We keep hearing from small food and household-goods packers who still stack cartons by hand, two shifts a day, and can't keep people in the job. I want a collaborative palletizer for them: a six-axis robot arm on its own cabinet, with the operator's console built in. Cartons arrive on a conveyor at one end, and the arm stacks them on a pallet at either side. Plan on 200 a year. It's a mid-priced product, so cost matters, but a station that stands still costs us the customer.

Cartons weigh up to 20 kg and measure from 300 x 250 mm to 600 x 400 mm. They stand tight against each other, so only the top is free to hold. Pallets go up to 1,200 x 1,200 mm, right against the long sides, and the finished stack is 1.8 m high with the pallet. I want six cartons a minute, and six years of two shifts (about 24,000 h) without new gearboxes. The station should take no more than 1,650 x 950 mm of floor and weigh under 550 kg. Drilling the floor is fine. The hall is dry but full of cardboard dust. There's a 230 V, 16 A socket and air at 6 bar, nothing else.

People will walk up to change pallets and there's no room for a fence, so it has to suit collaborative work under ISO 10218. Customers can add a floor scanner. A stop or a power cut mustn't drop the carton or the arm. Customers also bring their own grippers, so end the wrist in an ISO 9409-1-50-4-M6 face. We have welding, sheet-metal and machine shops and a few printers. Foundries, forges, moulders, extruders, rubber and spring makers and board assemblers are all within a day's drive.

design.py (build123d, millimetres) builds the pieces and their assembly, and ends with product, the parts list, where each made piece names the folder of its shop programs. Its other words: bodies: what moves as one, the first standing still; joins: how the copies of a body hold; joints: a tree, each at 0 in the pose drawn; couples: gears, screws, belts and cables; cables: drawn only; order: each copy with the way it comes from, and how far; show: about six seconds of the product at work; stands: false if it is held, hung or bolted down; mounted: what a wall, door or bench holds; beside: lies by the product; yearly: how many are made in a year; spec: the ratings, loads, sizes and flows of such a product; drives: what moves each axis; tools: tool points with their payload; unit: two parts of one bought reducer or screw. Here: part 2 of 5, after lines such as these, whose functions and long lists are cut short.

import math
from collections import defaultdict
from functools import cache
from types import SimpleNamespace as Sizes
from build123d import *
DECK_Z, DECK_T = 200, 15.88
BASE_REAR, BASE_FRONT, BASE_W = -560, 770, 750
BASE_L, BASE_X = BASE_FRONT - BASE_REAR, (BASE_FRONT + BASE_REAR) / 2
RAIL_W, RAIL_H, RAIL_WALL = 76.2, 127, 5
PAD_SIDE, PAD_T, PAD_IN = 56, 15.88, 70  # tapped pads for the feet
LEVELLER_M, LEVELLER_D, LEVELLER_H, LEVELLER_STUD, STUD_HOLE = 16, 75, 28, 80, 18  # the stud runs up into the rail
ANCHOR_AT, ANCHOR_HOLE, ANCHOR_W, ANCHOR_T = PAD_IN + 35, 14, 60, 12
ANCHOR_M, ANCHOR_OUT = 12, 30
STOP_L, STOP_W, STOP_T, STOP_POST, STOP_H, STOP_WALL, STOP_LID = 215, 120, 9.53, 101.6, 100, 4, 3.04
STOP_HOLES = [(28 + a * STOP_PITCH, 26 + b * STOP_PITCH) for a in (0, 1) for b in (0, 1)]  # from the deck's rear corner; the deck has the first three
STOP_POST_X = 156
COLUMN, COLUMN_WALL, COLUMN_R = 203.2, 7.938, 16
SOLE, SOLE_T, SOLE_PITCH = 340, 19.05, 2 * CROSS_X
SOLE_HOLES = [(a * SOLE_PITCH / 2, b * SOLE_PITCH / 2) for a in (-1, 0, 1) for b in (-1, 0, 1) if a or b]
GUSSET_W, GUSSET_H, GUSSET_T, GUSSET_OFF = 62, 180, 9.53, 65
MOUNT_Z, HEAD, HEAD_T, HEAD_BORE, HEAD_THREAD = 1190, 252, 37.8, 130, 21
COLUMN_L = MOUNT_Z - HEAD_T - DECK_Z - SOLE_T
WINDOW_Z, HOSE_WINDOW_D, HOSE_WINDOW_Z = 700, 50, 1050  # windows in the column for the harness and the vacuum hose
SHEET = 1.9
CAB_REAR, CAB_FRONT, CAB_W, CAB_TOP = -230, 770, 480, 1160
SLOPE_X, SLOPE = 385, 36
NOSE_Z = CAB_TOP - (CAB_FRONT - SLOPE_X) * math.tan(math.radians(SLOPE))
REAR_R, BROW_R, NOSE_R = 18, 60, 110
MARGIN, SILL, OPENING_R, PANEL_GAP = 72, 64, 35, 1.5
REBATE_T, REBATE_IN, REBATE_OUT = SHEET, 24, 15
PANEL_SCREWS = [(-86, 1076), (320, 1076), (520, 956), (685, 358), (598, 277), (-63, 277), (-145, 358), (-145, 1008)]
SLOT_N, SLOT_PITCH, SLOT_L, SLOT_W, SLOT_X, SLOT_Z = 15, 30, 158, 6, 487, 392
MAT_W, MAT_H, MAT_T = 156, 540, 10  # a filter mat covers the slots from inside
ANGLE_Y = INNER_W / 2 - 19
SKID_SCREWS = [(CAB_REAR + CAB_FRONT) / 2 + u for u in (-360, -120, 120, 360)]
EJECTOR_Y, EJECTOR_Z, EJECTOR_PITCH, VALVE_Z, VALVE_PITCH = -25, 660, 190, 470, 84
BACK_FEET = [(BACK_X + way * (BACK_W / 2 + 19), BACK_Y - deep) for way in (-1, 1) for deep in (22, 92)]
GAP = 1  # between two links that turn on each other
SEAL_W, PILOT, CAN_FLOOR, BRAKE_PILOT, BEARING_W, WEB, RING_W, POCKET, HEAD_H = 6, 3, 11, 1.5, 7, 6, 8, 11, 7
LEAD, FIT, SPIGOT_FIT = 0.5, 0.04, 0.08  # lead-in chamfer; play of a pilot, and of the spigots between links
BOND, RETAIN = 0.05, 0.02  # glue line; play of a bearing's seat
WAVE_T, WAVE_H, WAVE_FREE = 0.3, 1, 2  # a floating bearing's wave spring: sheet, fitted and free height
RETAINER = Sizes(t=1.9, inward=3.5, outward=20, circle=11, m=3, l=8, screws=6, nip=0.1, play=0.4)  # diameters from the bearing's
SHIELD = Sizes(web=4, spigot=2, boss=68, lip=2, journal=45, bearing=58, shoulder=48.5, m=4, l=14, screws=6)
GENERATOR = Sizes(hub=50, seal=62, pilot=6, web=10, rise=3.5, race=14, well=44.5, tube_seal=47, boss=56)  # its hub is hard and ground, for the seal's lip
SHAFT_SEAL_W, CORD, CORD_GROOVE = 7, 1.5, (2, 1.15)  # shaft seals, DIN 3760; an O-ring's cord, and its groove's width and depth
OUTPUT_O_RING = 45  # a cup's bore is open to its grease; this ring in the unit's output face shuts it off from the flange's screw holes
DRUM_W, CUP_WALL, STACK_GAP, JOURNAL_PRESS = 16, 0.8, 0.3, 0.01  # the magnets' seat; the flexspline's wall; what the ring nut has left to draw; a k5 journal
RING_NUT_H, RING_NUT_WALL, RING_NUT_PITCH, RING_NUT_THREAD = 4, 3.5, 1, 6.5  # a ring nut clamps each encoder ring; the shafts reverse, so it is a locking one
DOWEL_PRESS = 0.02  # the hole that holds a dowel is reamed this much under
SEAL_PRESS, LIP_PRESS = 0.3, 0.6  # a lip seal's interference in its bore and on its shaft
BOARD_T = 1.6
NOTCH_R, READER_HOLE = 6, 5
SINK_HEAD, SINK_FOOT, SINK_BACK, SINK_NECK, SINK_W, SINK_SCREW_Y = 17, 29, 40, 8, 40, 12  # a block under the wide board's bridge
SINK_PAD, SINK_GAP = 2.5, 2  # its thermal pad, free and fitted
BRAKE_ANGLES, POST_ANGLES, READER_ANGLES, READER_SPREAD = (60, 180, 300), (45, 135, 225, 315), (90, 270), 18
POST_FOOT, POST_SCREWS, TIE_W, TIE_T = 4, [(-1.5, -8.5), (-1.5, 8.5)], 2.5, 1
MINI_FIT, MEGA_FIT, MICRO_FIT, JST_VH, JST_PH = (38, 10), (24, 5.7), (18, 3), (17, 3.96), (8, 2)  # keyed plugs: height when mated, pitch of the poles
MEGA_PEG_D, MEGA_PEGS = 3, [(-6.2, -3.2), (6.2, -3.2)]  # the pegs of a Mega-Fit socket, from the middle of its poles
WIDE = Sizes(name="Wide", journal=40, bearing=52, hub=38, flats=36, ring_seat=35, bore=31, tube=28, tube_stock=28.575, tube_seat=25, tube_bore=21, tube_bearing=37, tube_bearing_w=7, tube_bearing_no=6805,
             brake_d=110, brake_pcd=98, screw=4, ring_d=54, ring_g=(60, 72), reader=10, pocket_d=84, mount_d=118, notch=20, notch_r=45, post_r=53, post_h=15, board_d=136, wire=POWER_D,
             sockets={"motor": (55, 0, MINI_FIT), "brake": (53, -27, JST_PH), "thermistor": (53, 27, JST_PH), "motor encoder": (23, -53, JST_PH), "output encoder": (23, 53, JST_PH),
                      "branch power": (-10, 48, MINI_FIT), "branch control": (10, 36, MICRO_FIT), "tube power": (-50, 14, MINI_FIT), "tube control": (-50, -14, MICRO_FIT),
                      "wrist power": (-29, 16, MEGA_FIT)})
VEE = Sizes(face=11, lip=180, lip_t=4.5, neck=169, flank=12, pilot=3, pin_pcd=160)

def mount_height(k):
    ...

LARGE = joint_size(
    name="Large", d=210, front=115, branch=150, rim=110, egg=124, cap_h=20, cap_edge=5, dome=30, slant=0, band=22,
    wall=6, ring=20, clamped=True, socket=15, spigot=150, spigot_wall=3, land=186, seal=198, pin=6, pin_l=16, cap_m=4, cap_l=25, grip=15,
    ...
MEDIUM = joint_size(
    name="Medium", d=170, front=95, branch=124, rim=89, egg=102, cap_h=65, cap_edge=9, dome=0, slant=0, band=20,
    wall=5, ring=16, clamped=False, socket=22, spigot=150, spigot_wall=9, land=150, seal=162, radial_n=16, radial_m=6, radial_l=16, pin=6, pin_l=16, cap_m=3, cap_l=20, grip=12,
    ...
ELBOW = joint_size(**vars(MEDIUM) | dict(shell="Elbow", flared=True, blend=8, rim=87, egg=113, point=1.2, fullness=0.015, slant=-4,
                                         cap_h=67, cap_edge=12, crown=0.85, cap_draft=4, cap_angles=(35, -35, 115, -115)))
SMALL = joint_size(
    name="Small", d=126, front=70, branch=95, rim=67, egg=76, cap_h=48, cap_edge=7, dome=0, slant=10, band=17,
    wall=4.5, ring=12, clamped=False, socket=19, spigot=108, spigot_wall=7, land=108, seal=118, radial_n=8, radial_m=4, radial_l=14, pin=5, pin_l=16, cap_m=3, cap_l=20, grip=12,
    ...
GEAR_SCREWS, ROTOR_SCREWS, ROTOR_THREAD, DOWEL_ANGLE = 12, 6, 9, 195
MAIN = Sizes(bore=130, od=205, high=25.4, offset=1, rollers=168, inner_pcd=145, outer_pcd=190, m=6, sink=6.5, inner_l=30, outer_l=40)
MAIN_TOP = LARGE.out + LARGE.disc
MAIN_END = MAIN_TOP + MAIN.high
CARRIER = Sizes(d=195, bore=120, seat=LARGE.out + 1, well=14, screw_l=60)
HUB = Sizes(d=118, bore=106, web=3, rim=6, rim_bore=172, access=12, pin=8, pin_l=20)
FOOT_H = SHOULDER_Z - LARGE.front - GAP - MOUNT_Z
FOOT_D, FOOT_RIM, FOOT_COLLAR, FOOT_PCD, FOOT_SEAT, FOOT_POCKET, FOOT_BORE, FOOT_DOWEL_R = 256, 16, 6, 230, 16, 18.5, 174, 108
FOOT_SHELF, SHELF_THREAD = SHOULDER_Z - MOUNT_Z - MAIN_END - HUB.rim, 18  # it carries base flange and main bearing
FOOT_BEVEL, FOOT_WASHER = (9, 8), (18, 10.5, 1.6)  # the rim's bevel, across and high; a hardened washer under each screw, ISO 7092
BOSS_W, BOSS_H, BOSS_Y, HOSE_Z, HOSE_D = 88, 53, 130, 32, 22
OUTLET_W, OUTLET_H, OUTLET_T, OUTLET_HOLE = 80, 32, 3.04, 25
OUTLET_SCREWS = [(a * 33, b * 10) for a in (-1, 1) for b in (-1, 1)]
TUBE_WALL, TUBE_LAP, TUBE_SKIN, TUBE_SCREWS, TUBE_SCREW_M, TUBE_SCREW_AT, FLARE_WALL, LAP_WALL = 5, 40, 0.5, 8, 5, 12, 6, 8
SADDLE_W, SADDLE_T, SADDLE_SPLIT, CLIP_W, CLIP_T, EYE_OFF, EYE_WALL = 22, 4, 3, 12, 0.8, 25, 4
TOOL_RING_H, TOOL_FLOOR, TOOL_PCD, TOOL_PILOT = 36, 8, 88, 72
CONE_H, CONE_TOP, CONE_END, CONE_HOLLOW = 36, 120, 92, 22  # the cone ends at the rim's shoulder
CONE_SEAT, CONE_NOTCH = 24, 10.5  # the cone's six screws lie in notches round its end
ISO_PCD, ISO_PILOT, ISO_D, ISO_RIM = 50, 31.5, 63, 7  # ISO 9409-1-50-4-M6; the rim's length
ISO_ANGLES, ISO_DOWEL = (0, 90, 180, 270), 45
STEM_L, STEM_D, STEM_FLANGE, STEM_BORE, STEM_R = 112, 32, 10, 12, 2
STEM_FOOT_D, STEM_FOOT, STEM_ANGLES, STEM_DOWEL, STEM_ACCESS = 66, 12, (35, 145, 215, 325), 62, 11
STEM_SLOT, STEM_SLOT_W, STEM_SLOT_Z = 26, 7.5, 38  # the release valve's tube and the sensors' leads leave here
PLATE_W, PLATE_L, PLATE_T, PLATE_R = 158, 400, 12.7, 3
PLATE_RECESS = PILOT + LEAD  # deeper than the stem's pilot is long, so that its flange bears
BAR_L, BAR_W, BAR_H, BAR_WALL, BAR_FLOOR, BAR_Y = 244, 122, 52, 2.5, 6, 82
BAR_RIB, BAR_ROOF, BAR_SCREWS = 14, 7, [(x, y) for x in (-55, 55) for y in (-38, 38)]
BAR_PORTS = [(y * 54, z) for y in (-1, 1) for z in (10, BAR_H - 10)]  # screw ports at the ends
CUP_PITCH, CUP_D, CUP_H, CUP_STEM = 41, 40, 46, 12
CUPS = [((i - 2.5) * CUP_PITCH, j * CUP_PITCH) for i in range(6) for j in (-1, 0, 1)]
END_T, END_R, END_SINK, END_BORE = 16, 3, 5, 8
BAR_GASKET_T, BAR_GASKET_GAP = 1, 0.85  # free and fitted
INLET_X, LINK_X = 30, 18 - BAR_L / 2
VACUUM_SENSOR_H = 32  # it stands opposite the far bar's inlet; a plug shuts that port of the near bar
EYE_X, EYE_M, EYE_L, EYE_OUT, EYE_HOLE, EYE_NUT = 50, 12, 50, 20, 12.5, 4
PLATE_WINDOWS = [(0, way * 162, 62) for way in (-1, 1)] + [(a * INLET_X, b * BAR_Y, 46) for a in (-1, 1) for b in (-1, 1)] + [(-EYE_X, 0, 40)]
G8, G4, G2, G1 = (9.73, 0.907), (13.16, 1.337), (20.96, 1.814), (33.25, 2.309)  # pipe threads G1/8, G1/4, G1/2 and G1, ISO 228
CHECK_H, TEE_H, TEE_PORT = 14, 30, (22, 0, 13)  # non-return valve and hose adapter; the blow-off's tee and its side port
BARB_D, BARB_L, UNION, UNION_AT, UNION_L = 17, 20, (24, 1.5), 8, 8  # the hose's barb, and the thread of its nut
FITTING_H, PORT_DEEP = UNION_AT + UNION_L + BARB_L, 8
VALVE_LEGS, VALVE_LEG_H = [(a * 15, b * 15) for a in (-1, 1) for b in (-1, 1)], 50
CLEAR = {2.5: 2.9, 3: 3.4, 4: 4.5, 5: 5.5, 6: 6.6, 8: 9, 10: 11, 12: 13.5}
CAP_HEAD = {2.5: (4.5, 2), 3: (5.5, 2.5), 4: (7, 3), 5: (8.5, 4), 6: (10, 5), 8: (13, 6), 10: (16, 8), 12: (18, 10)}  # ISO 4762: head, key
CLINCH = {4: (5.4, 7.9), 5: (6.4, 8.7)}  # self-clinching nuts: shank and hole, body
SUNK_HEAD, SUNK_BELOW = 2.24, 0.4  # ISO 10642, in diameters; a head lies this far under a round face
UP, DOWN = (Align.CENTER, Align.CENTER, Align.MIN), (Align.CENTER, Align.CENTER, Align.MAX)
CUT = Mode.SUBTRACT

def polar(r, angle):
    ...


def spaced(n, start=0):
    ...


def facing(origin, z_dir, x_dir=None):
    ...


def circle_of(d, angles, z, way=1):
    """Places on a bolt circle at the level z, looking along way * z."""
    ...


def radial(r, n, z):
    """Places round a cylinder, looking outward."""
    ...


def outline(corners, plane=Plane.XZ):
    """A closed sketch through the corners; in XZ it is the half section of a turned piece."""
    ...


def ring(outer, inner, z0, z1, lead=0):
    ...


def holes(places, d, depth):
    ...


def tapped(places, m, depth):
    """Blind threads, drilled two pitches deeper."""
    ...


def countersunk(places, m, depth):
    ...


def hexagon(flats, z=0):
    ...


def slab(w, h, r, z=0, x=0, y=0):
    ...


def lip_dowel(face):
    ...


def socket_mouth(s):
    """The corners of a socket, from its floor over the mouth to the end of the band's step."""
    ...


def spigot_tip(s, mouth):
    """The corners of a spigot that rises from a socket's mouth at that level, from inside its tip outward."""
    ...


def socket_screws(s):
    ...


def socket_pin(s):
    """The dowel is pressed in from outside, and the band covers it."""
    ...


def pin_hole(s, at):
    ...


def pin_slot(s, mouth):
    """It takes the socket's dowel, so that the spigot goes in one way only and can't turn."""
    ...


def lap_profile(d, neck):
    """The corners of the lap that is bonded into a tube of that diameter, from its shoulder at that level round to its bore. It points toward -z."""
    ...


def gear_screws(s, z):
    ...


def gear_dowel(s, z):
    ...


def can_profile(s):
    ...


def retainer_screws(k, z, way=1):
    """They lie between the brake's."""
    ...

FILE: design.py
def make_motor_can(s):
    floor_t = s.can_floor - s.floor + CAN_FLOOR
    with BuildPart() as can:
        revolve(outline(can_profile(s)), Axis.Z)
        holes(gear_screws(s, s.seat), CLEAR[s.gear.m], s.can_flange)
        holes(gear_dowel(s, s.seat), s.dowel - DOWEL_PRESS, s.can_flange)
        holes(circle_of(s.kit.brake_pcd, BRAKE_ANGLES, s.can_floor), s.kit.screw, floor_t)
        holes(retainer_screws(s.kit, s.can_floor), RETAINER.m, floor_t)
        holes([Pos(s.lead_r, 0, s.can_floor)], s.lead_hole, floor_t)
    return can.part


def make_bearing_retainer(k):
    """It covers the outer ring alone."""
    with BuildPart() as retainer:
        with BuildSketch():
            Circle((k.bearing + RETAINER.outward) / 2)
            Circle((k.bearing - RETAINER.inward) / 2, mode=CUT)
        extrude(amount=RETAINER.t)
        holes(retainer_screws(k, RETAINER.t), CLEAR[RETAINER.m], RETAINER.t)
    return retainer.part


def shield_profile(s):
    """Its spigot centres it in the reducer's mouth. From there inward: the seal's bore, the bearing's seat and the wave spring's lip."""
    g, top, web, lip = s.gear, s.back + SHIELD.spigot, s.back - SHIELD.web, s.race - WAVE_H
    spigot, rim, seat, end = (g.mouth - FIT) / 2, g.body / 2 - LEAD, (SHIELD.bearing + RETAIN) / 2, lip - SHIELD.lip
    return [(GENERATOR.seal / 2, top, LEAD), (spigot, top, LEAD), (spigot, s.back), (rim, s.back, 0.3), (rim, web, 0.3), (SHIELD.boss / 2, web, 1), (SHIELD.boss / 2, end, LEAD),
            (SHIELD.bearing / 2 - 2, end), (SHIELD.bearing / 2 - 2, lip), (seat, lip), (seat, s.lip_seat, 0.3), (GENERATOR.seal / 2, s.lip_seat)]


def shield_screws(s, z):
    return circle_of(s.gear.spcd, spaced(SHIELD.screws), z, -1)


def make_end_shield(s):
    with BuildPart() as shield:
        revolve(outline(shield_profile(s)), Axis.Z)
        countersunk(shield_screws(s, s.back - SHIELD.web), SHIELD.m, SHIELD.web)
    return shield.part


def shaft_end(s):
    return s.brake_end - 1 - RING_W


def journals(s):
    """The ground lengths of a shaft that runs in two bearings: diameter, from and to. The last is the wave generator's pilot."""
    return [(s.kit.journal - RETAIN, s.floor - BEARING_W + LEAD, s.floor), (SHIELD.journal + JOURNAL_PRESS, s.race, s.race + BEARING_W), (SHIELD.journal - RETAIN, s.race + BEARING_W, s.stub)]


def shaft_profile(s, stock=0.0):
    """From the rear bearing's shoulder over the brake's end to the reducer's, and back over the magnets' drum. With stock, as it is before it is ground."""
    m, k, drum, end = s.motor, s.kit, s.stack_end - 2, shaft_end(s)
    journal, hub, hub_end, magnets, collar = (k.journal - RETAIN) / 2 + stock, (k.hub - FIT) / 2, end + RING_W + STACK_GAP, (m.bore - BOND) / 2, m.bore / 2 + 2
    rear = [(k.journal / 2 + 1.5, s.floor), (journal, s.floor), (journal, s.floor - BEARING_W + LEAD, 0.3 + stock), (hub, s.floor - BEARING_W + LEAD), (hub, hub_end, 0.3),
            (k.ring_seat / 2, hub_end), (k.ring_seat / 2, end, LEAD), (k.bore / 2, end), (k.bore / 2, s.stub, LEAD)]
    if s.shielded:
        _, (seat, _, top), (pilot, _, _) = journals(s)
        front = [(seat / 2 + stock, s.stub, LEAD + stock)] if stock else [(pilot / 2, s.stub, LEAD), (pilot / 2, top), (seat / 2, top)]
        return [*rear, *front, (seat / 2 + stock, s.race), (SHIELD.shoulder / 2, s.race), (SHIELD.shoulder / 2, drum + DRUM_W, 1),
                (magnets, drum + DRUM_W, LEAD), (magnets, drum), (collar, drum), (collar, drum - 2, LEAD), (k.journal / 2 + 1.5, drum - 2)]
    hollow = s.gear.ind / 2 + 1
    return [*rear, (s.gear.ind / 2, s.stub), (s.gear.ind / 2, s.stub + 4, 0.3), (hollow, s.stub + 4), (hollow, s.back - 2, 0.3), (collar, s.back - 2, LEAD),
            (collar, s.stack_top + 2), (magnets, s.stack_top + 2), (magnets, drum, LEAD), (k.journal / 2 + 1.5, drum)]


def rotor_screws(s, z, way=-1):
    return circle_of(s.gear.ipcd, spaced(ROTOR_SCREWS), z, way)


def make_rotor_shaft(s):
    k = s.kit
    with BuildPart() as shaft:
        revolve(outline(shaft_profile(s)), Axis.Z)
        if s.shielded:
            tapped(rotor_screws(s, s.stub, 1), s.gear.im, ROTOR_THREAD)
        else:
            holes(rotor_screws(s, s.stub - WEB), CLEAR[s.gear.im], WEB)
        with Locations(*[(0, way * (k.flats / 2 + 5), s.floor - BEARING_W) for way in (-1, 1)]):  # two flats drive the brake's hub
            Box(k.hub, 10, 60, align=DOWN, mode=CUT)
    return shaft.part


def flange_profile(s):
    land, mouth = (s.land - SPIGOT_FIT) / 2, s.front + GAP  # the seal's lip runs on the land
    return [(s.gear.outd / 2, s.out - PILOT, LEAD), (land, s.out - PILOT, 1), *[(land, mouth, LEAD)] * s.clamped, *spigot_tip(s, mouth)[::-1], (s.cup, s.out + s.disc),
            (s.kit.tube_seat / 2, s.out + s.disc), (s.kit.tube_seat / 2, s.out, LEAD), (s.gear.outd / 2, s.out)]


def output_screws(s, z):
    return circle_of(s.gear.opcd, spaced(s.gear.on), z)


def output_dowel(s, z):
    return circle_of(s.gear.opcd, [180 / s.gear.on], z)


def spigot_threads(s, mouth):
    """The radial threads of a spigot that rises from a socket's mouth at that level."""
    return radial(s.spigot / 2, s.radial_n, mouth + s.screw_line)


def spigot_holes(s, mouth):
    if s.clamped:
        holes([lip_dowel(mouth + VEE.face)], s.pin, s.pin_l / 2 + 1)
    else:
        holes(spigot_threads(s, mouth), s.radial_m, s.spigot_wall + 1)
        pin_slot(s, mouth)


POST_DEEP = 7


def post_place(s):
    return Pos(s.post, 0, s.out + s.disc)


def post_threads(s):
    return [post_place(s) * Pos(x, y) for x, y in POST_SCREWS]


def make_output_flange(s):
    with BuildPart() as flange:
        revolve(outline(flange_profile(s)), Axis.Z)
        holes(output_screws(s, s.out + s.disc), CLEAR[s.gear.om], s.disc)
        holes(output_dowel(s, s.out + s.disc), s.dowel - DOWEL_PRESS, s.disc)
        tapped(post_threads(s), 3, POST_DEEP)
        spigot_holes(s, s.front + GAP)
    return flange.part


def main_screws(pcd, z, way=1):
    """They lie between the reducer's."""
    return circle_of(pcd, spaced(GEAR_SCREWS, 180 / GEAR_SCREWS), z, way)


def hub_dowel(z, way=1):
    return circle_of(MAIN.outer_pcd, [0], z, way)


CARRIER_FOOT, CARRIER_WEB = LARGE.seat + LARGE.gear.ft, LARGE.out - PILOT


def carrier_profile():
    """It is centred on the reducer's nose, and stands on its flange, under the same screws."""
    g, pilot = LARGE.gear, (MAIN.bore - FIT) / 2
    return [(g.nose / 2, CARRIER_FOOT, LEAD), (g.od / 2 - LEAD, CARRIER_FOOT, LEAD), (g.od / 2 - LEAD, LARGE.out), (CARRIER.d / 2, LARGE.out, LEAD), (CARRIER.d / 2, MAIN_TOP, LEAD),
            (pilot, MAIN_TOP), (pilot, MAIN_TOP + PILOT, LEAD), (CARRIER.bore / 2, MAIN_TOP + PILOT, LEAD), (CARRIER.bore / 2, CARRIER_WEB, LEAD), (g.nose / 2, CARRIER_WEB)]


def make_bearing_carrier():
    with BuildPart() as carrier:
        revolve(outline(carrier_profile()), Axis.Z)
        holes(gear_screws(LARGE, MAIN_TOP), CARRIER.well, MAIN_TOP - CARRIER.seat)
        holes(gear_screws(LARGE, CARRIER.seat), CLEAR[LARGE.gear.m], CARRIER.seat - CARRIER_FOOT)
        holes(main_screws(MAIN.inner_pcd, MAIN_TOP), MAIN.m, MAIN_TOP - CARRIER_WEB)
    return carrier.part


def base_flange_profile():
    """The foot centres it. It has no pilot on the reducer, whose screws go in last, so the two bearings don't strain each other."""
    seat, rim, web, end = LARGE.kit.tube_seat / 2, (MAIN.od + FIT - SPIGOT_FIT) / 2, MAIN_END + HUB.web, MAIN_END + HUB.rim
    return [(seat, LARGE.out, LEAD), (HUB.d / 2, LARGE.out, LEAD), (HUB.d / 2, MAIN_END, 1.5), (rim, MAIN_END, LEAD), (rim, end, LEAD), (HUB.rim_bore / 2, end, LEAD),
            (HUB.rim_bore / 2, web, 1.5), (HUB.bore / 2, web, LEAD), (HUB.bore / 2, MAIN_TOP), (seat, MAIN_TOP)]


def make_base_flange():
    with BuildPart() as flange:
        revolve(outline(base_flange_profile()), Axis.Z)
        holes(output_screws(LARGE, MAIN_TOP), CLEAR[LARGE.gear.om], LARGE.disc)
        holes(main_screws(MAIN.inner_pcd, MAIN_END + HUB.web), HUB.access, HUB.web)  # the inner ring's screws pass here
        holes(main_screws(MAIN.outer_pcd, MAIN_END, -1), CLEAR[MAIN.m], HUB.rim)
        holes(hub_dowel(MAIN_END, -1), HUB.pin, HUB.rim)
    return flange.part


def tube_seal(s):
    """The level of the seal between wave generator and cable tube, over the heads of the generator's screws."""
    return s.stub + GENERATOR.web + s.gear.im + LEAD


def cable_tube_profile(s):
    """Where it passes a seal, its rear shoulder has a lead-in."""
    k, end, shoulder = s.kit, s.tube_end, s.brake_end - POCKET
    return [(k.tube_bore / 2, s.out + s.disc, LEAD), ((k.tube_seat - BOND) / 2, s.out + s.disc, LEAD), ((k.tube_seat - BOND) / 2, s.out), (k.tube / 2, s.out),
            (k.tube / 2, shoulder, LEAD * s.shielded), ((k.tube_seat - 0.01) / 2, shoulder), ((k.tube_seat - 0.01) / 2, end, LEAD), (k.tube_bore / 2, end, LEAD)]


def make_cable_tube(s):
    with BuildPart() as tube:
        revolve(outline(cable_tube_profile(s)), Axis.Z)
    return tube.part


def mount_profile(k):
    """z = 0 lies on the brake's back, which the lip centres on."""
    floor, end, seat = -POCKET - k.tube_bearing_w - WAVE_H, -mount_height(k), (k.tube_bearing + RETAIN) / 2
    return [(k.brake_d / 2, 2, LEAD), (k.mount_d / 2, 2, LEAD), (k.mount_d / 2, end, LEAD), (k.tube_bearing / 2 - 2, end), (k.tube_bearing / 2 - 2, floor),
            (seat, floor), (seat, -POCKET, LEAD), (k.pocket_d / 2, -POCKET), (k.pocket_d / 2, 0, LEAD), (k.brake_d / 2, 0)]


def reader_circle(k):
    return k.ring_d + 0.8 + k.reader


def reader_screws(k):
    return circle_of(reader_circle(k), [a + b for a in READER_ANGLES for b in (-READER_SPREAD, READER_SPREAD)], -mount_height(k), -1)


def reader_lead(k):
    return circle_of(reader_circle(k), READER_ANGLES[:1], -mount_height(k), -1)


def notch(k, z):
    """The way of the motor's and the brake's leads."""
    return slab(40, k.notch, NOTCH_R, z, k.notch_r + 20)


def make_encoder_mount(k):
    high = mount_height(k)
    with BuildPart() as mount:
        revolve(outline(mount_profile(k)), Axis.Z)
        extrude(notch(k, 2), -high - 2, mode=CUT)
        holes(circle_of(k.brake_pcd, BRAKE_ANGLES, 0), CLEAR[k.screw], high)
        tapped(circle_of(2 * k.post_r, POST_ANGLES, -high, -1), 3, 8)
        holes(reader_screws(k), 2.5, high - POCKET)
        holes(reader_lead(k), READER_HOLE, high - POCKET)
        if k is WIDE:
            holes(sink_screws(-POCKET), 4, high - POCKET)
    return mount.part


SINK_H = WIDE.post_h - SINK_GAP


def sink_screws(z, way=1):
    return [facing(((SINK_FOOT + SINK_BACK - 1) / 2, side * SINK_SCREW_Y, z), (0, 0, way)) for side in (-1, 1)]


def sink_section():
    """As (z, x), from the mount's back; the head overhangs the encoder's ring."""
    return [(0, SINK_FOOT), (SINK_NECK, SINK_FOOT), (SINK_H - 4, SINK_HEAD), (SINK_H, SINK_HEAD), (SINK_H, SINK_BACK), (0, SINK_BACK)]


def make_heat_block():
    with BuildPart() as block:
        extrude(outline(sink_section(), Plane.ZX), SINK_W / 2, both=True)
        countersunk(sink_screws(SINK_H), 4, SINK_H)
    return block.part


def make_thermal_pad():
    with BuildPart() as pad:
        extrude(slab(SINK_BACK - SINK_HEAD, SINK_W, 1, 0, (SINK_BACK + SINK_HEAD) / 2), SINK_PAD)
    return pad.part


def make_drive_board(k):
    with BuildPart() as board:
        with BuildSketch():
            Circle(k.board_d / 2)
            Circle(k.tube_bore / 2, mode=CUT)
            with Locations(*[polar(k.post_r, a) for a in POST_ANGLES]):
                Circle(1.6, mode=CUT)
            with Locations(*[(x + u, y + v) for x, y, kind in k.sockets.values() if kind == MEGA_FIT for u, v in MEGA_PEGS]):
                Circle(MEGA_PEG_D / 2, mode=CUT)
        extrude(amount=BOARD_T)
    return board.part


# ================================================================ joints: bought pieces inside
def make_reducer_housing(s):
    """Circular spline, with the outer ring of the crossed roller bearing."""
    g = s.gear
    body, nose, mouth = (g.body - FIT) / 2, (g.nose - FIT) / 2, g.mouth / 2 if s.shielded else g.ind / 2 + 0.4
    with BuildPart() as case:
        revolve(outline([(mouth, s.back), (body, s.back, 0.8), (body, s.seat), (g.od / 2, s.seat, LEAD), (g.od / 2, s.seat + g.ft, LEAD), (nose, s.seat + g.ft),
                         (nose, s.out - PILOT - 1, 0.8), (g.outd / 2 + 0.4, s.out - PILOT - 1), (g.outd / 2 + 0.4, s.seat + 2), (mouth, s.seat + 2)]), Axis.Z)
        holes(gear_screws(s, s.seat + g.ft), CLEAR[g.m], g.ft)
        holes(gear_dowel(s, s.seat + g.ft), s.dowel, g.ft)
        if s.shielded:
            revolve(ring(g.oring + 2 * CORD_GROOVE[0], g.oring, s.back, s.back + CORD_GROOVE[1]), Axis.Z, mode=CUT)
            holes(shield_screws(s, s.back), SHIELD.m, SHIELD.l)
    return case.part


GENERATOR_IN = 4


def make_reducer_output(s):
    """Flexspline, with the bearing's inner ring. A cup reaches back over its wave generator; a hat-type unit's generator reaches into the ring."""
    g, rim = s.gear, s.seat + 2.3
    with BuildPart() as disc:
        revolve(ring(g.outd - FIT, g.way, rim, s.out, LEAD), Axis.Z)
        if s.shielded:
            r, lip, floor, boss = g.mouth / 2 - 0.4, s.back + GENERATOR.rise - LEAD, s.seat + 1, g.mouth / 4
            revolve(outline([(r - CUP_WALL, lip), (r, lip), (r, floor), (boss, floor), (boss, rim + 1), (g.way / 2, rim + 1), (g.way / 2, floor - CUP_WALL), (r - CUP_WALL, floor - CUP_WALL)]), Axis.Z)
            revolve(ring(OUTPUT_O_RING + 2 * CORD_GROOVE[0], OUTPUT_O_RING, s.out - CORD_GROOVE[1], s.out), Axis.Z, mode=CUT)
        else:
            holes([facing((0, 0, rim), (0, 0, -1))], g.ind + 0.8, GENERATOR_IN)
        holes(output_screws(s, s.out), g.om, g.ol - s.disc + 3)
        holes(output_dowel(s, s.out), s.dowel, 8)
    return disc.part

def make_wave_generator(s):
    """A cup-type unit's input: the cam with its flexible bearing, on a hub that the shield's seal runs on."""
    g, w, seal = s.gear, GENERATOR, tube_seal(s)
    r, low, web, top = g.mouth / 2 - CUP_WALL - 0.8, s.back + w.rise, s.stub + w.web, seal + SHAFT_SEAL_W
    with BuildPart() as cam:
        revolve(outline([(SHIELD.journal / 2, s.lip_seat, 0.3), (w.hub / 2, s.lip_seat, 1), (w.hub / 2, low), (r, low, LEAD), (r, low + g.wide, LEAD), (r - w.race, low + g.wide),
                         (r - w.race, web), (w.boss / 2, web), (w.boss / 2, top), (w.tube_seal / 2, top, LEAD), (w.tube_seal / 2, seal), (w.well / 2, seal), (w.well / 2, web),
                         (g.bore / 2, web), (g.bore / 2, s.stub), (SHIELD.journal / 2, s.stub)]), Axis.Z)
        holes(rotor_screws(s, web, 1), CLEAR[g.im], w.web)
    return cam.part


def make_input_shaft(s):
    """A hat-type unit's input: the wave generator on its hollow shaft."""
    g, hub, end = s.gear, (s.gear.ind - FIT) / 2, s.seat + 1.6 + GENERATOR_IN
    with BuildPart() as shaft:
        revolve(outline([(g.bore / 2, s.stub), (hub, s.stub, LEAD), (hub, end), (g.shaft / 2, end), (g.shaft / 2, s.out - 1, LEAD), (g.bore / 2, s.out - 1)]), Axis.Z)
        holes(rotor_screws(s, s.stub), g.im, ROTOR_THREAD)
    return shaft.part


INNER_SEATS = main_screws(MAIN.inner_pcd, MAIN_END - MAIN.offset - MAIN.sink)
OUTER_SEATS = main_screws(MAIN.outer_pcd, MAIN_TOP + MAIN.offset + MAIN.sink, -1)


def make_main_ring(inner):
    """Each ring stands proud on the side that is bolted down."""
    section = (MAIN.rollers - 0.4, MAIN.bore, MAIN_TOP, MAIN_END - MAIN.offset) if inner else (MAIN.od, MAIN.rollers + 0.4, MAIN_TOP + MAIN.offset, MAIN_END)
    seats = INNER_SEATS if inner else OUTER_SEATS
    with BuildPart() as race:
        revolve(ring(*section, LEAD), Axis.Z)
        holes([at * Pos(0, 0, MAIN.sink) for at in seats], CAP_HEAD[MAIN.m][0] + 1, MAIN.sink)
        holes(seats, CLEAR[MAIN.m], MAIN.high)
    return race.part


def make_stator(s):
    m = s.motor
    with BuildPart() as stack:
        revolve(ring(m.od, m.gap_d, 0, m.stack), Axis.Z)
        with PolarLocations(m.gap_d / 2, m.slots):
            Box(2.4, 1.2, m.stack, align=UP, mode=CUT)
    return stack.part


def make_winding(s):
    """The coils' heads at one end of the stack."""
    m = s.motor
    outer, inner = m.od - 2 * m.rim, m.gap_d + 2.6
    with BuildPart() as winding:
        revolve(outline([(inner / 2, 0), (outer / 2, 0), (outer / 2, m.head, 0.3 * m.head), (inner / 2, m.head, 0.3 * m.head)]), Axis.Z)
        with Locations((0, 0, 0.3 * m.head)), PolarLocations((outer + inner) / 4, m.slots, 180 / m.slots):
            Box(outer - inner, 1.2, m.head, align=UP, mode=CUT)
    return winding.part


def make_rotor(s):
    m = s.motor
    with BuildPart() as rotor:
        revolve(ring(m.gap_d - 1.2, m.bore, -2, m.stack + 2), Axis.Z)
        with Locations((0, 0, -2)), PolarLocations(m.gap_d / 2, m.poles):
            Box(6, 0.6, m.stack + 4, align=UP, mode=CUT)
    return rotor.part


def make_brake_body(s):
    """Friction plate, armature and coil; z = 0 is the face that bolts on."""
    k = s.kit
    bore, disc, r = k.hub / 2 + 4, k.brake_pcd / 2 - 4, (k.brake_d - FIT) / 2
    with BuildPart() as body:
        revolve(outline([(bore, 0), (r, 0, 0.3), (r, -3), (r - 0.8, -3), (r - 0.8, -7), (r, -7), (r, -s.brake_h, LEAD), (bore, -s.brake_h),
                         (bore, -7), (disc, -7), (disc, -3), (bore, -3)]), Axis.Z)
        extrude(notch(k, 0), -s.brake_h, mode=CUT)
        holes(circle_of(k.brake_pcd, BRAKE_ANGLES, 0), CLEAR[k.screw], s.brake_h)
    return body.part


def make_brake_disc(s):
    """Lined disc on a hub with two flats, drawn released; the hub is drawn as one with the disc"""
    k, top, end = s.kit, CAN_FLOOR - BRAKE_PILOT - BEARING_W, -s.brake_h - 1
    with BuildPart() as disc:
        revolve(outline([(0, top), (k.journal / 2 + 1.5, top), (k.journal / 2 + 1.5, -3.15), (k.brake_pcd / 2 - 5, -3.15), (k.brake_pcd / 2 - 5, -6.85),
                         (k.journal / 2 + 1.5, -6.85), (k.journal / 2 + 1.5, end), (0, end)]), Axis.Z)
        with BuildSketch(Plane.XY.offset(top)):
            Circle(k.hub / 2)
            Rectangle(k.hub, k.flats + 0.1, mode=Mode.INTERSECT)
        extrude(amount=end - top, mode=CUT)
    return disc.part


def make_motor_ring(k):
    """Its nut lies in the recess under z = RING_NUT_H + 1."""
    bore, recess, r = (k.ring_seat + FIT) / 2, k.ring_seat / 2 + RING_NUT_WALL + LEAD, k.ring_d / 2
    with BuildPart() as piece:
        revolve(outline([(recess, 0), (r, 0, 0.4), (r, RING_W, 0.4), (bore, RING_W), (bore, RING_NUT_H + 1), (recess, RING_NUT_H + 1)]), Axis.Z)
    return piece.part


def make_output_ring(k):
    """Its hub reaches through the mount, so that its nut clamps the bearing's inner ring too."""
    bore, hub, recess, top = (k.tube_seat + FIT) / 2, k.tube_seat / 2 + 1.4, k.tube_seat / 2 + RING_NUT_WALL + LEAD, WAVE_H + 2
    with BuildPart() as piece:
        revolve(outline([(bore, top), (hub, top), (hub, -1), (k.ring_d / 2, -1, 0.4), (k.ring_d / 2, -HEAD_H, 0.4), (recess, -HEAD_H),
                         (recess, RING_NUT_H - HEAD_H), (bore, RING_NUT_H - HEAD_H)]), Axis.Z)
    return piece.part


def make_read_head(k):
    inner = k.ring_d + 0.8
    with BuildPart() as head:
        revolve(ring(inner + 2 * k.reader, inner, 0, HEAD_H).rotate(Axis.Z, -READER_SPREAD - 11), Axis.Z, 2 * READER_SPREAD + 22)
        screws = circle_of(reader_circle(k), (-READER_SPREAD, READER_SPREAD), HEAD_H)
        holes(screws, CLEAR[2.5], HEAD_H)
        holes(screws, 5, 3)
    return head.part


def make_lip_seal(s):
    outer, lip = (s.seal + SEAL_PRESS) / 2, (s.land - SPIGOT_FIT - LIP_PRESS) / 2
    with BuildPart() as seal:
        revolve(outline([(outer - 1.5, 0), (outer, 0, 0.3), (outer, SEAL_W), (lip + 1, SEAL_W), (lip, 2), (lip + 0.6, 1), (lip + 1.8, 1.5), (lip + 2.2, SEAL_W - 1.5), (outer - 1.5, SEAL_W - 1.5)]), Axis.Z)
    return seal.part


SIZES = {s.name: s for s in (LARGE, MEDIUM, SMALL)}
SHELLS = {s.shell: s for s in (LARGE, MEDIUM, SMALL, ELBOW)}


# ================================================================ foot and links
def foot_profile():
    seat = (MAIN.od + FIT) / 2  # turned to H7, for a ring of 0 to -0.03
    return [(FOOT_BORE / 2, 0, 1), (FOOT_D / 2, 0), (FOOT_D / 2, FOOT_RIM), (FOOT_D / 2 - FOOT_BEVEL[0], FOOT_RIM + FOOT_BEVEL[1]), (LARGE.r, FOOT_H - FOOT_COLLAR),
            (LARGE.r, FOOT_H, 0.3), (seat, FOOT_H, LEAD), (seat, FOOT_SHELF), (FOOT_BORE / 2, FOOT_SHELF, LEAD)]


def foot_screws(z):
    return circle_of(FOOT_PCD, spaced(6), z)


def foot_dowels(z, way=1):
    return circle_of(2 * FOOT_DOWEL_R, (30, 210), z, way)


OUTLET = facing((0, -BOSS_Y, HOSE_Z), (0, -1, 0), (1, 0, 0))


def foot_boss(stock=0.0, below=0.0):
    """The pad for the hose's outlet; as cast it has stock on its face and below."""
    root = FOOT_BORE / 2 + 4
    with BuildPart() as boss:
        loft([slab(BOSS_W + draft, BOSS_Y + 6 - root, 4, z, 0, -(BOSS_Y + 6 + root) / 2) for z, draft in ((-below, 2.2), (BOSS_H, -2))])
        split(bisect_by=Plane((0, -BOSS_Y - stock, 0), z_dir=(0, 1, -stock / 100)))
    return boss.part


def make_foot():
    with BuildPart() as foot:
        revolve(outline(foot_profile()), Axis.Z)
        add(foot_boss())
        holes([Pos(0, 0, FOOT_H)], MAIN.od + FIT, FOOT_H - FOOT_SHELF)  # the bearing's seat cuts the pad's root too
        holes(foot_screws(FOOT_H), FOOT_POCKET, FOOT_H - FOOT_SEAT)
        holes(foot_screws(FOOT_SEAT), CLEAR[10], FOOT_SEAT)
        holes(foot_dowels(0, -1), 8, 12)
        tapped(main_screws(MAIN.outer_pcd, FOOT_SHELF), MAIN.m, SHELF_THREAD)
        holes(hub_dowel(FOOT_SHELF), HUB.pin - DOWEL_PRESS, HUB.pin_l - HUB.rim + LEAD)
        holes([OUTLET], OUTLET_HOLE, BOSS_Y - FOOT_BORE / 2 + 4)
        tapped([OUTLET * Pos(x, y) for x, y in OUTLET_SCREWS], 4, 9)
    return foot.part


def make_hose_outlet():
    with BuildPart() as plate:
        extrude(slab(OUTLET_W, OUTLET_H, 3), OUTLET_T)
        holes([Pos(0, 0, OUTLET_T)], OUTLET_HOLE, OUTLET_T)
        holes([Pos(x, y, OUTLET_T) for x, y in OUTLET_SCREWS], CLEAR[4], OUTLET_T)
    return plate.part


def make_hose_sleeve():
    """It lines the outlet, and is pushed in up to its flange."""
    r = (OUTLET_HOLE + SEAL_PRESS) / 2
    with BuildPart() as sleeve:
        revolve(outline([(HOSE_D / 2, 1.5, 0.4), (r + 1.5, 1.5, 0.4), (r + 1.5, 0), (r, 0), (r, -20, 0.8), (HOSE_D / 2, -20)]), Axis.Z)
    return sleeve.part


def tube_seat(d):
    return d - 2 * TUBE_WALL + 2 * TUBE_SKIN


def flare_sweep(f):
    """The radius of the hollow curve between tube and collar."""
    drop, run = f.joint.r - f.tube / 2, f.length - f.collar
    return round((drop ** 2 + run ** 2) / (2 * drop) * 1.15)


def flare_profile(f):
    """The tube lies toward -z; z = 0 is the seam at the joint."""
    s, neck, sweep = f.joint, f.tube / 2, flare_sweep(f)
    if f.male:
        mouth = [(s.cup, -6), *spigot_tip(s, 0), *[((s.spigot - SPIGOT_FIT) / 2, 0)] * (not s.clamped), (s.r, 0, 0.3)]
    else:
        cup = s.spigot / 2 - 4
        mouth = [(cup, -s.socket - 10), (cup, -s.socket), *socket_mouth(s)]
    return [*mouth, (s.r, -f.collar), (neck, -f.length, 0, -sweep), *lap_profile(f.tube, -f.length)]


def flare_hollow(f):
    """The inside follows the outside from the neck to the mouth; the wall thickens that way, which feeds the casting."""
    cup, curve = flare_profile(f)[0], RadiusArc((f.tube / 2, -f.length), (f.joint.r, -f.collar), flare_sweep(f))
    rows = [(round((curve @ u).X - f.wall * (0.85 + 1.2 * u), 1), round((curve @ u).Y, 1)) for u in (0.2, 0.4, 0.6, 0.8)]
    return [(r, z) for r, z in rows if r < cup[0] - 1 and z < cup[1] - 3]


def lap_screws(d, z):
    return radial(d / 2 - SUNK_BELOW, TUBE_SCREWS, z)


def make_flare(f):
    s, section = f.joint, flare_profile(f) + flare_hollow(f)
    with BuildPart() as flare:
        revolve(outline(section), Axis.Z)
        holes(lap_screws(f.tube, -f.length - TUBE_SCREW_AT), TUBE_SCREW_M, TUBE_WALL + 10)
        if f.male:
            spigot_holes(s, 0)
        else:
            countersunk(socket_screws(s), s.radial_m, s.r - s.spigot / 2 + 1)
            pin_hole(s, socket_pin(s))
    return flare.part


def link_tube_profile(d, length):
    seat, bore, deep = tube_seat(d) / 2, d / 2 - TUBE_WALL, TUBE_LAP + 1
    return [(d / 2, 0), (d / 2, length), (seat, length, LEAD), (seat, length - deep), (bore, length - deep), (bore, deep), (seat, deep), (seat, 0, LEAD)]


def make_link_tube(d, length):
    with BuildPart() as tube:
        revolve(outline(link_tube_profile(d, length)), Axis.Z)
        countersunk(lap_screws(d, TUBE_SCREW_AT) + lap_screws(d, length - TUBE_SCREW_AT), TUBE_SCREW_M, TUBE_WALL + 1)
    return tube.part


def make_saddle(d, eye):
    """Half a liner under a hose band, on the +x side; one half carries the hose's eye."""
    r, groove = d / 2, CLIP_W / 2 + 0.3
    with BuildPart() as saddle:
        revolve(ring(d + 2 * SADDLE_T, d, -SADDLE_W / 2, SADDLE_W / 2), Axis.Z)
        split(bisect_by=Plane.YZ.offset(SADDLE_SPLIT / 2))
        if eye:
            with BuildSketch(Plane.XY.offset(-SADDLE_W / 2)):
                with Locations((r + EYE_OFF, 0)):
                    Circle(HOSE_D / 2 + EYE_WALL + 0.5)
                with Locations((r + EYE_OFF / 2 + 0.5, 0)):
                    Rectangle(EYE_OFF - 1, 18)
                with Locations((r + EYE_OFF, 0)):
                    Circle(HOSE_D / 2 + 0.5, mode=CUT)
            extrude(amount=SADDLE_W)
        revolve(ring(d + 2 * SADDLE_T + 2, d + 2 * SADDLE_T - 3, -groove, groove), Axis.Z, mode=CUT)
    return saddle.part


def make_hose_clip(d):
    inner = d + 2 * SADDLE_T - 3
    with BuildPart() as clip:
        revolve(ring(inner + 2 * CLIP_T, inner, -CLIP_W / 2, CLIP_W / 2), Axis.Z)
        with Locations(facing((-inner / 2 - 5.2, 0, 0), (0, 1, 0))):  # the worm's housing and head
            Cylinder(5, 22)
            Cylinder(3.5, 30)
    return clip.part


# ================================================================ tool flange and gripper
def tool_ring_profile():
    """z = 0 is the socket's mouth; the tool lies toward -z."""
    s, r, floor = SMALL, SMALL.spigot / 2, TOOL_FLOOR - TOOL_RING_H
    return [*socket_mouth(s), (s.r, -TOOL_RING_H, 1.5), (TOOL_PILOT / 2, -TOOL_RING_H, LEAD), (TOOL_PILOT / 2, floor), (r - 3, floor), (r - 3, -s.socket)]


def ring_dowel(z):
    return circle_of(TOOL_PCD, [30], z)


def cone_screws(z):
    return circle_of(TOOL_PCD, spaced(6), z, -1)


def make_tool_ring():
    with BuildPart() as piece:
        revolve(outline(tool_ring_profile()), Axis.Z)
        countersunk(socket_screws(SMALL), SMALL.radial_m, 11)
        pin_hole(SMALL, socket_pin(SMALL))
        holes(cone_screws(-TOOL_RING_H), 5, TOOL_FLOOR)
        holes(ring_dowel(TOOL_FLOOR - TOOL_RING_H), 5, TOOL_FLOOR)
    return piece.part


def tool_flange_profile():
    pilot = (TOOL_PILOT - FIT) / 2
    return [(pilot - 4, 4, LEAD), (pilot, 4, LEAD), (pilot, 0), (CONE_TOP / 2, 0, LEAD), (CONE_TOP / 2, -4), (CONE_END / 2, ISO_RIM - CONE_H),
            (ISO_D / 2, ISO_RIM - CONE_H), (ISO_D / 2, -CONE_H, LEAD), (ISO_PILOT / 2, -CONE_H, LEAD),
            (ISO_PILOT / 2, -CONE_HOLLOW), (pilot - 4, -CONE_HOLLOW)]


def iso_screws(z, way=-1):
    return circle_of(ISO_PCD, ISO_ANGLES, z, way)


def iso_dowel(z, way=1):
    return circle_of(ISO_PCD, [ISO_DOWEL], z, way)


def make_tool_flange():
    with BuildPart() as flange:
        revolve(outline(tool_flange_profile()), Axis.Z)
        with BuildSketch(Plane.XY.offset(-CONE_SEAT)), PolarLocations(TOOL_PCD / 2 + CONE_NOTCH / 2, 6):
            SlotCenterToCenter(CONE_NOTCH, CONE_NOTCH)
        extrude(amount=CONE_SEAT - CONE_H, mode=CUT)
        holes(cone_screws(-CONE_SEAT), CLEAR[5], CONE_SEAT)
        holes(ring_dowel(0), 5 - DOWEL_PRESS, 8)
        holes(iso_screws(-CONE_H), 6, CONE_H - CONE_HOLLOW)
        holes(iso_dowel(-CONE_H, -1), 6, 8)
    return flange.part


def stem_profile():
    pilot, r, foot = (ISO_PILOT - FIT) / 2, STEM_D / 2, STEM_FOOT - STEM_L
    return [(STEM_BORE / 2, 4), (pilot, 4, LEAD), (pilot, 0), (ISO_D / 2, 0, LEAD), (ISO_D / 2, -STEM_FLANGE), (r + STEM_R, -STEM_FLANGE), (r, -STEM_FLANGE - STEM_R, 0, -STEM_R),
            (r, foot + STEM_R), (r + STEM_R, foot, 0, -STEM_R), (STEM_FOOT_D / 2, foot), (STEM_FOOT_D / 2, -STEM_L, LEAD), (r - FIT / 2, -STEM_L),
            (r - FIT / 2, -STEM_L - PILOT, LEAD), (STEM_BORE / 2, -STEM_L - PILOT)]


def stem_screws(z, way=1):
    return circle_of(ISO_PCD, STEM_ANGLES, z, way)


def stem_dowel(z, way=1):
    return circle_of(ISO_PCD, [STEM_DOWEL], z, way)


def make_stem():
    with BuildPart() as stem:
        revolve(outline(stem_profile()), Axis.Z)
        holes(iso_screws(-STEM_FLANGE), CLEAR[6], STEM_FLANGE)
        holes(iso_dowel(0), 6 - DOWEL_PRESS, STEM_FLANGE)
        holes(iso_screws(-STEM_L), STEM_ACCESS, STEM_FOOT)
        holes(stem_screws(-STEM_L, -1), 6, STEM_FOOT)
        holes(stem_dowel(-STEM_L, -1), 6 - DOWEL_PRESS, STEM_FOOT)
        with BuildSketch(Plane.XZ):
            with Locations((0, STEM_SLOT_Z - STEM_L)):
                SlotOverall(STEM_SLOT, STEM_SLOT_W, rotation=90)
        extrude(amount=-STEM_D, mode=CUT)
    return stem.part


PLATE_SCREWS = [(x, way * BAR_Y + y) for way in (-1, 1) for x, y in BAR_SCREWS]


def make_gripper_plate():
    """z = 0 is its top."""
    with BuildPart() as plate:
        extrude(slab(PLATE_W, PLATE_L, PLATE_R), -PLATE_T)
        for x, y, d in PLATE_WINDOWS:
            holes([Pos(x, y)], d, PLATE_T)
        holes([Pos()], STEM_D, PLATE_RECESS)
        holes(stem_screws(0), CLEAR[6], PLATE_T)
        holes(stem_dowel(0), 6, PLATE_T)
        holes([Pos(x, y) for x, y in PLATE_SCREWS], CLEAR[5], PLATE_T)
        holes([Pos(EYE_X, 0)], EYE_HOLE, PLATE_T)
    return plate.part


def bar_section():
    """Outline and hollows of the extrusion, as (y, z) from the middle of its underside."""
    w, low, high = BAR_W / 2, BAR_FLOOR, BAR_H - BAR_WALL
    side = [(w - 1, 0), (w, 1), (w, 28), (w - 3, 28), (w - 3, 33), (w, 33), (w, BAR_H - 1), (w - 1, BAR_H)]
    rib = BAR_SCREWS[1][1]
    wall = [(w - 12, low), (w - 12, 15), (w - BAR_WALL, 17), (w - BAR_WALL, 25), (w - 5.5, 25), (w - 5.5, 35), (w - 12, 37), (w - 12, BAR_H - 12),
            (rib - BAR_RIB / 2, BAR_H - 12), (rib - BAR_RIB / 2, high), (17, high), (15, BAR_H - BAR_ROOF)]
    mirrored = lambda half: half + [(-y, z) for y, z in half[::-1]]
    return mirrored(side), mirrored(wall)


def bar_ends(way):
    return [facing((way * BAR_L / 2, y, z), (way, 0, 0)) for y, z in BAR_PORTS]


def make_vacuum_bar():
    outside, hollow = bar_section()
    with BuildPart() as bar:
        with BuildSketch(Plane.YZ):
            Polygon(*outside, align=None)
            Polygon(*hollow, align=None, mode=CUT)
        extrude(amount=BAR_L / 2, both=True)
        holes([facing((x, y, 0), (0, 0, -1)) for x, y in CUPS], G8[0], BAR_FLOOR)
        tapped([Pos(x, y, BAR_H) for x, y in BAR_SCREWS], 5, 7.5)
        tapped(bar_ends(1) + bar_ends(-1), 4, 11)
        holes([Pos(INLET_X, 0, BAR_H)], G2[0], BAR_ROOF)
        holes([Pos(LINK_X, 0, BAR_H)], G4[0], BAR_ROOF)
        holes([Pos(-INLET_X, 0, BAR_H)], G8[0], BAR_ROOF)
    return bar.part


def make_bar_cover():
    """z = 0 lies on the gasket."""
    with BuildPart() as cover:
        extrude(slab(BAR_W, BAR_H, END_R), END_T)
        screws = [Pos(y, z - BAR_H / 2, END_T) for y, z in BAR_PORTS]
        holes(screws, CLEAR[4], END_T)
        holes(screws, END_BORE, END_SINK)
    return cover.part


def make_bar_gasket():
    with BuildPart() as gasket:
        extrude(slab(BAR_W, BAR_H, END_R), BAR_GASKET_T)
        holes([Pos(y, z - BAR_H / 2, BAR_GASKET_T) for y, z in BAR_PORTS], CLEAR[4], BAR_GASKET_T)
    return gasket.part


def make_cup_stem():
    """Its ball, which shuts when the cup is uncovered, and its sealing ring aren't drawn"""
    with BuildPart() as stem:
        extrude(hexagon(15), -CUP_STEM)
        revolve(outline([(0, 5.5), (G8[0] / 2, 5.5, LEAD), (G8[0] / 2, -CUP_STEM), (4.5, -CUP_STEM), (4.5, -CUP_STEM - 7), (0, -CUP_STEM - 7)]), Axis.Z)
        Hole(2)
    return stem.part


def make_cup():
    r = CUP_D / 2
    folds = [(9, -9), (r - 3, -15), (11, -21), (r - 2, -27), (11.5, -33), (r - 2, -38), (14, -41.5)]
    with BuildPart() as cup:
        revolve(outline([(4.5, 0), (9, 0), *folds, (r, -CUP_H), (r - 2, -CUP_H), *[(u - 2.2, v) for u, v in folds[::-1]], (4.5, -7)]), Axis.Z)
    return cup.part


def make_pipe_piece(high):
    """G1/2, male and female: the hose's adapter, or the non-return valve, whose flap isn't drawn"""
    with BuildPart() as piece:
        extrude(hexagon(27), high)
        revolve(outline([(0, -7), (G2[0] / 2, -7, 1), (G2[0] / 2, 0), (0, 0)]), Axis.Z)
        holes([Pos(0, 0, high)], G2[0], PORT_DEEP)
        Hole(7)
    return piece.part


def make_blow_off_tee():
    port = facing(TEE_PORT, (1, 0, 0))
    with BuildPart() as tee:
        add(make_pipe_piece(TEE_H))
        with Locations(port):
            Cylinder(7, TEE_PORT[0] - 10, align=DOWN)
        holes([port], 8, TEE_PORT[0])
    return tee.part


def make_port_plug():
    with BuildPart() as plug:
        extrude(hexagon(14), 6)
        revolve(outline([(0, -5.5), (G8[0] / 2, -5.5, LEAD), (G8[0] / 2, 0), (0, 0)]), Axis.Z)
    return plug.part


def make_vacuum_sensor():
    with BuildPart() as sensor:
        add(make_port_plug())
        extrude(hexagon(14), VACUUM_SENSOR_H - 8)
        revolve(outline([(0, 0), (6, 0), (6, VACUUM_SENSOR_H, 2), (0, VACUUM_SENSOR_H)]), Axis.Z)
        holes([facing((0, 0, -5.5), (0, 0, -1))], 3, 10)
    return sensor.part


def make_photocell():
    """Its lens looks down."""
    end = EYE_OUT - EYE_L
    with BuildPart() as cell:
        revolve(outline([(0, end + 1), (4, end + 1), (4, end), (EYE_M / 2, end, LEAD), (EYE_M / 2, EYE_OUT, LEAD), (0, EYE_OUT)]), Axis.Z)
    return cell.part


def make_hose_fitting():
    """Its barb swivels in the hexagon; both are drawn as one"""
    root, r = UNION_AT + UNION_L, BARB_D / 2
    ridges = [corner for z in (root + BARB_L / 4, root + 5 * BARB_L / 8) for corner in ((r, z), (r + 0.75, z), (r, z + BARB_L / 4))]
    with BuildPart() as fitting:
        extrude(hexagon(27), UNION_AT - 1)
        revolve(outline([(0, -7), (G2[0] / 2, -7, 1), (G2[0] / 2, UNION_AT), (UNION[0] / 2, UNION_AT), (UNION[0] / 2, root, LEAD), (r, root), *ridges, (r, FITTING_H), (0, FITTING_H)]), Axis.Z)
        Hole(7)
    return fitting.part


def make_hose_nut():
    """It squeezes the hose on the barb's ridges."""
    bore, high = (HOSE_D - 0.6) / 2, FITTING_H - UNION_AT
    with BuildPart() as nut:
        extrude(hexagon(27), UNION_L + 1)
        revolve(outline([(0, 0), (13, 0), (13, UNION_L + 3), (12.5, high, LEAD), (0, high)]), Axis.Z)
        revolve(outline([(0, 0), (UNION[0] / 2, 0), (UNION[0] / 2, UNION_L + 1), (bore, UNION_L + 4), (bore, high), (0, high)]), Axis.Z, mode=CUT)
    return nut.part


def make_elbow(thread, tube):
    """Push-in elbow; its tube leaves along +x."""
    with BuildPart() as elbow:
        extrude(hexagon(thread[0] + 4), 5)
        Cylinder(thread[0] / 2, 6.5, align=DOWN)
        Cylinder(tube / 2 + 3, 23, align=UP)
        with Locations(facing((22, 0, 15), (1, 0, 0))):
            Cylinder(tube / 2 + 2.5, 22, align=DOWN)
            Cylinder(tube / 2, 22, align=DOWN, mode=CUT)
        holes([Pos(0, 0, 15)], tube - 2, 22)
    return elbow.part


def make_port_reducer():
    """Push-in fitting for the release valve's tube."""
    with BuildPart() as fitting:
        extrude(hexagon(24), 8)
        Cylinder(G2[0] / 2, 7, align=DOWN)
        Cylinder(7, 16, align=UP)
        Hole(3)
    return fitting.part


RELEASE_W, RELEASE_H = 42, 42


def make_release_valve():
    with BuildPart() as valve:
        extrude(slab(RELEASE_W, RELEASE_W, 3), RELEASE_H)
        with Locations((0, 0, 5)), GridLocations(34, 34, 2, 2):  # clear over the foot's screws
            Box(12, 12, RELEASE_H, align=UP, mode=CUT)
        holes([Pos(x, y, 5) for x, y in VALVE_LEGS], CLEAR[3], 5)
        holes([facing((0, 0, 0), (0, 0, -1))], 6, 14)
        holes([facing((0, RELEASE_W / 2, 16), (0, 1, 0))], 8, 12)
    return valve.part


def make_release_coil():
    with BuildPart() as coil:
        Cylinder(18, 44, align=UP)
        fillet(coil.edges().sort_by(Axis.Z)[-1], 4)
    return coil.part


# ================================================================ base and pedestal
def box_section(w, h, wall, r, plane):
    with BuildSketch(plane) as sketch:
        RectangleRounded(w, h, r)
        RectangleRounded(w - 2 * wall, h - 2 * wall, r - wall, mode=CUT)
    return sketch.sketch


RAIL_R = 8
CROSS_L = BASE_W - 2 * RAIL_W
STUD_HOLES = [facing((way * (BASE_L / 2 - PAD_IN), 0, -RAIL_H / 2), (0, 0, -1)) for way in (-1, 1)]


def make_rail(length, mitred, studs=()):
    """Along x; a mitred one has its long side at -y."""
    with BuildPart() as rail:
        extrude(box_section(RAIL_W, RAIL_H, RAIL_WALL, RAIL_R, Plane.YZ), length / 2, both=True)
        for way in (-1, 1) if mitred else ():
            split(bisect_by=Plane((way * (length - RAIL_W) / 2, 0, 0), z_dir=(-way, -1, 0)))
        if studs:
            holes(studs, STUD_HOLE, RAIL_WALL)
    return rail.part


def stop_screws(side):
    return [(BASE_REAR + x, side * (BASE_W / 2 - y)) for x, y in STOP_HOLES[:3]]


DECK_THREADS = {12: SOLE_HOLES, 10: stop_screws(1) + stop_screws(-1), 8: [(x, y) for x in SKID_SCREWS for y in (-ANGLE_Y, ANGLE_Y)] + BACK_FEET}


def make_deck():
    with BuildPart() as deck:
        extrude(slab(BASE_L, BASE_W, 3, 0, BASE_X), DECK_T)
        for m, places in DECK_THREADS.items():
            holes([Pos(x, y, DECK_T) for x, y in places], m, DECK_T)
    return deck.part


def make_foot_pad():
    with BuildPart() as pad:
        extrude(slab(PAD_SIDE, PAD_SIDE, 5), PAD_T)
        Hole(LEVELLER_M / 2)
    return pad.part


def make_levelling_foot():
    """The stud turns, captive, in its base; both are drawn as one"""
    top = LEVELLER_H + LEVELLER_STUD
    with BuildPart() as foot:
        revolve(outline([(0, 0), (LEVELLER_D / 2, 0), (LEVELLER_D / 2, ANCHOR_T), (14, 18), (11, 20), (LEVELLER_M / 2, 20), (LEVELLER_M / 2, top, 1), (0, top)]), Axis.Z)
        extrude(hexagon(24, 20), LEVELLER_H - 20)
        with BuildSketch():
            with Locations((ANCHOR_AT / 2, 0)):
                SlotCenterToCenter(ANCHOR_AT, ANCHOR_W)
        extrude(amount=ANCHOR_T)
        holes([Pos(ANCHOR_AT, 0, ANCHOR_T)], ANCHOR_HOLE, ANCHOR_T)
    return foot.part

def make_floor_anchor():
    """From the floor up; the 70 that are set in the concrete aren't drawn"""
    with BuildPart() as anchor:
        revolve(outline([(0, 0), (ANCHOR_M / 2, 0), (ANCHOR_M / 2, ANCHOR_OUT, 1), (0, ANCHOR_OUT)]), Axis.Z)
    return anchor.part


def make_stop_plate():
    """From the deck's far rear corner."""
    with BuildPart() as plate:
        extrude(slab(STOP_L, STOP_W, 4, 0, STOP_L / 2, -STOP_W / 2), STOP_T)
        holes([Pos(x, -y, STOP_T) for x, y in STOP_HOLES], CLEAR[10], STOP_T)
        holes([Pos(STOP_POST_X, -STOP_W / 2, STOP_T)], 12, STOP_T)  # vents the post
    return plate.part


def make_stop_post():
    with BuildPart() as post:
        extrude(box_section(STOP_POST, STOP_POST, STOP_WALL, RAIL_R, Plane.XY), STOP_H)
    return post.part


def make_stop_lid():
    with BuildPart() as lid:
        extrude(slab(STOP_POST - STOP_WALL, STOP_POST - STOP_WALL, 6), STOP_LID)
    return lid.part


HARNESS_WINDOW, HOSE_WINDOW = [facing((way * COLUMN / 2, y, z - DECK_Z - SOLE_T), (way, 0, 0), (0, -1, 0)) for way, y, z in ((1, 0, WINDOW_Z), (-1, EJECTOR_Y, HOSE_WINDOW_Z))]


def make_column():
    with BuildPart() as column:
        extrude(box_section(COLUMN, COLUMN, COLUMN_WALL, COLUMN_R, Plane.XY), COLUMN_L)
        holes([HARNESS_WINDOW], WIDE.tube_bore, COLUMN_WALL)
        holes([HOSE_WINDOW], HOSE_WINDOW_D, COLUMN_WALL)
    return column.part


def make_sole_plate():
    with BuildPart() as sole:
        extrude(slab(SOLE, SOLE, 20), SOLE_T)
        holes([Pos(x, y, SOLE_T) for x, y in SOLE_HOLES], CLEAR[12], SOLE_T)
        Hole(HEAD_BORE / 2)
    return sole.part


def make_gusset():
    with BuildPart() as gusset:
        extrude(outline([(0, 0, 12), (GUSSET_W, 0), (GUSSET_W, 15), (15, GUSSET_H), (0, GUSSET_H)], Plane.XY), GUSSET_T, dir=(0, 0, 1))
    return gusset.part


def make_head_plate():
    """z = 0 is the arm's mounting face."""
    with BuildPart() as head:
        extrude(slab(HEAD, HEAD, 4), -HEAD_T)
        Hole(HEAD_BORE / 2)
        tapped(foot_screws(0), 10, HEAD_THREAD)
        holes(foot_dowels(0), 8 - DOWEL_PRESS, 10)
    return head.part


# ================================================================ cabinet
def side_outline(inset=0.0, sill=0.0, radii=(REAR_R, BROW_R, NOSE_R), others=0.0):
    """The cabinet's side, as (x, z), inset from its edges and raised by sill."""
    a = math.radians(SLOPE)
    corners = [(CAB_REAR + inset, CAB_TOP - inset), (SLOPE_X - inset * math.tan(a / 2), CAB_TOP - inset), (CAB_FRONT - inset, NOSE_Z - inset * math.tan(math.pi / 4 - a / 2)),
               (CAB_FRONT - inset, DECK_Z + sill), (CAB_REAR + inset, DECK_Z + sill)]
    with BuildSketch() as sketch:
        Polygon(*corners[::-1], align=None)
        for (x, z), r in zip(corners, (*radii, others, others)):
            if r:
                fillet(sketch.vertices().sort_by_distance((x, z, 0))[0], r)
    return sketch.sketch


def opening(inset=0.0):
    return side_outline(MARGIN + inset, SILL + inset, (3, 3, max(OPENING_R - inset, 3)), 3)


def make_side_frame():
    with BuildPart() as frame:
        extrude(side_outline(), SHEET)
        extrude(opening(), SHEET, mode=CUT)
    return frame.part


def make_rebate():
    with BuildPart() as rebate:
        extrude(opening(-REBATE_OUT), REBATE_T)
        extrude(opening(REBATE_IN), REBATE_T, mode=CUT)
        holes([Pos(x, z, REBATE_T) for x, z in PANEL_SCREWS], CLINCH[5][0], REBATE_T)
    return rebate.part


def make_side_panel():
    with BuildPart() as panel:
        extrude(opening(PANEL_GAP), SHEET)
        holes([Pos(x, z, SHEET) for x, z in PANEL_SCREWS], 6, SHEET)
        with BuildSketch():
            with Locations(*[(SLOT_X, SLOT_Z + k * SLOT_PITCH) for k in range(SLOT_N)]):
                SlotOverall(SLOT_L, SLOT_W, rotation=-SLOPE)
        extrude(amount=SHEET, mode=CUT)
    return panel.part


def make_filter_mat():
    """z = 0 lies on the panel's inner face."""
    with BuildPart() as mat:
        extrude(slab(MAT_W, MAT_H, 4), MAT_T)
    return mat.part


def shell_strip(x0, x1):
    """The part of the cabinet's skin between two stations."""
    with BuildSketch(Plane.XZ) as strip:
        add(side_outline())
        add(side_outline(SHEET, -1, (REAR_R - SHEET, BROW_R - SHEET, NOSE_R - SHEET)), mode=CUT)
        with Locations(((x0 + x1) / 2, CAB_TOP / 2)):
            Rectangle(x1 - x0, 2 * CAB_TOP, mode=Mode.INTERSECT)
    return strip.sketch


def on_rear(y, z):
    return facing((CAB_REAR, y, z), (-1, 0, 0), (0, -1, 0))


def on_front(y, z):
    return facing((CAB_FRONT, y, z), (1, 0, 0), (0, 1, 0))
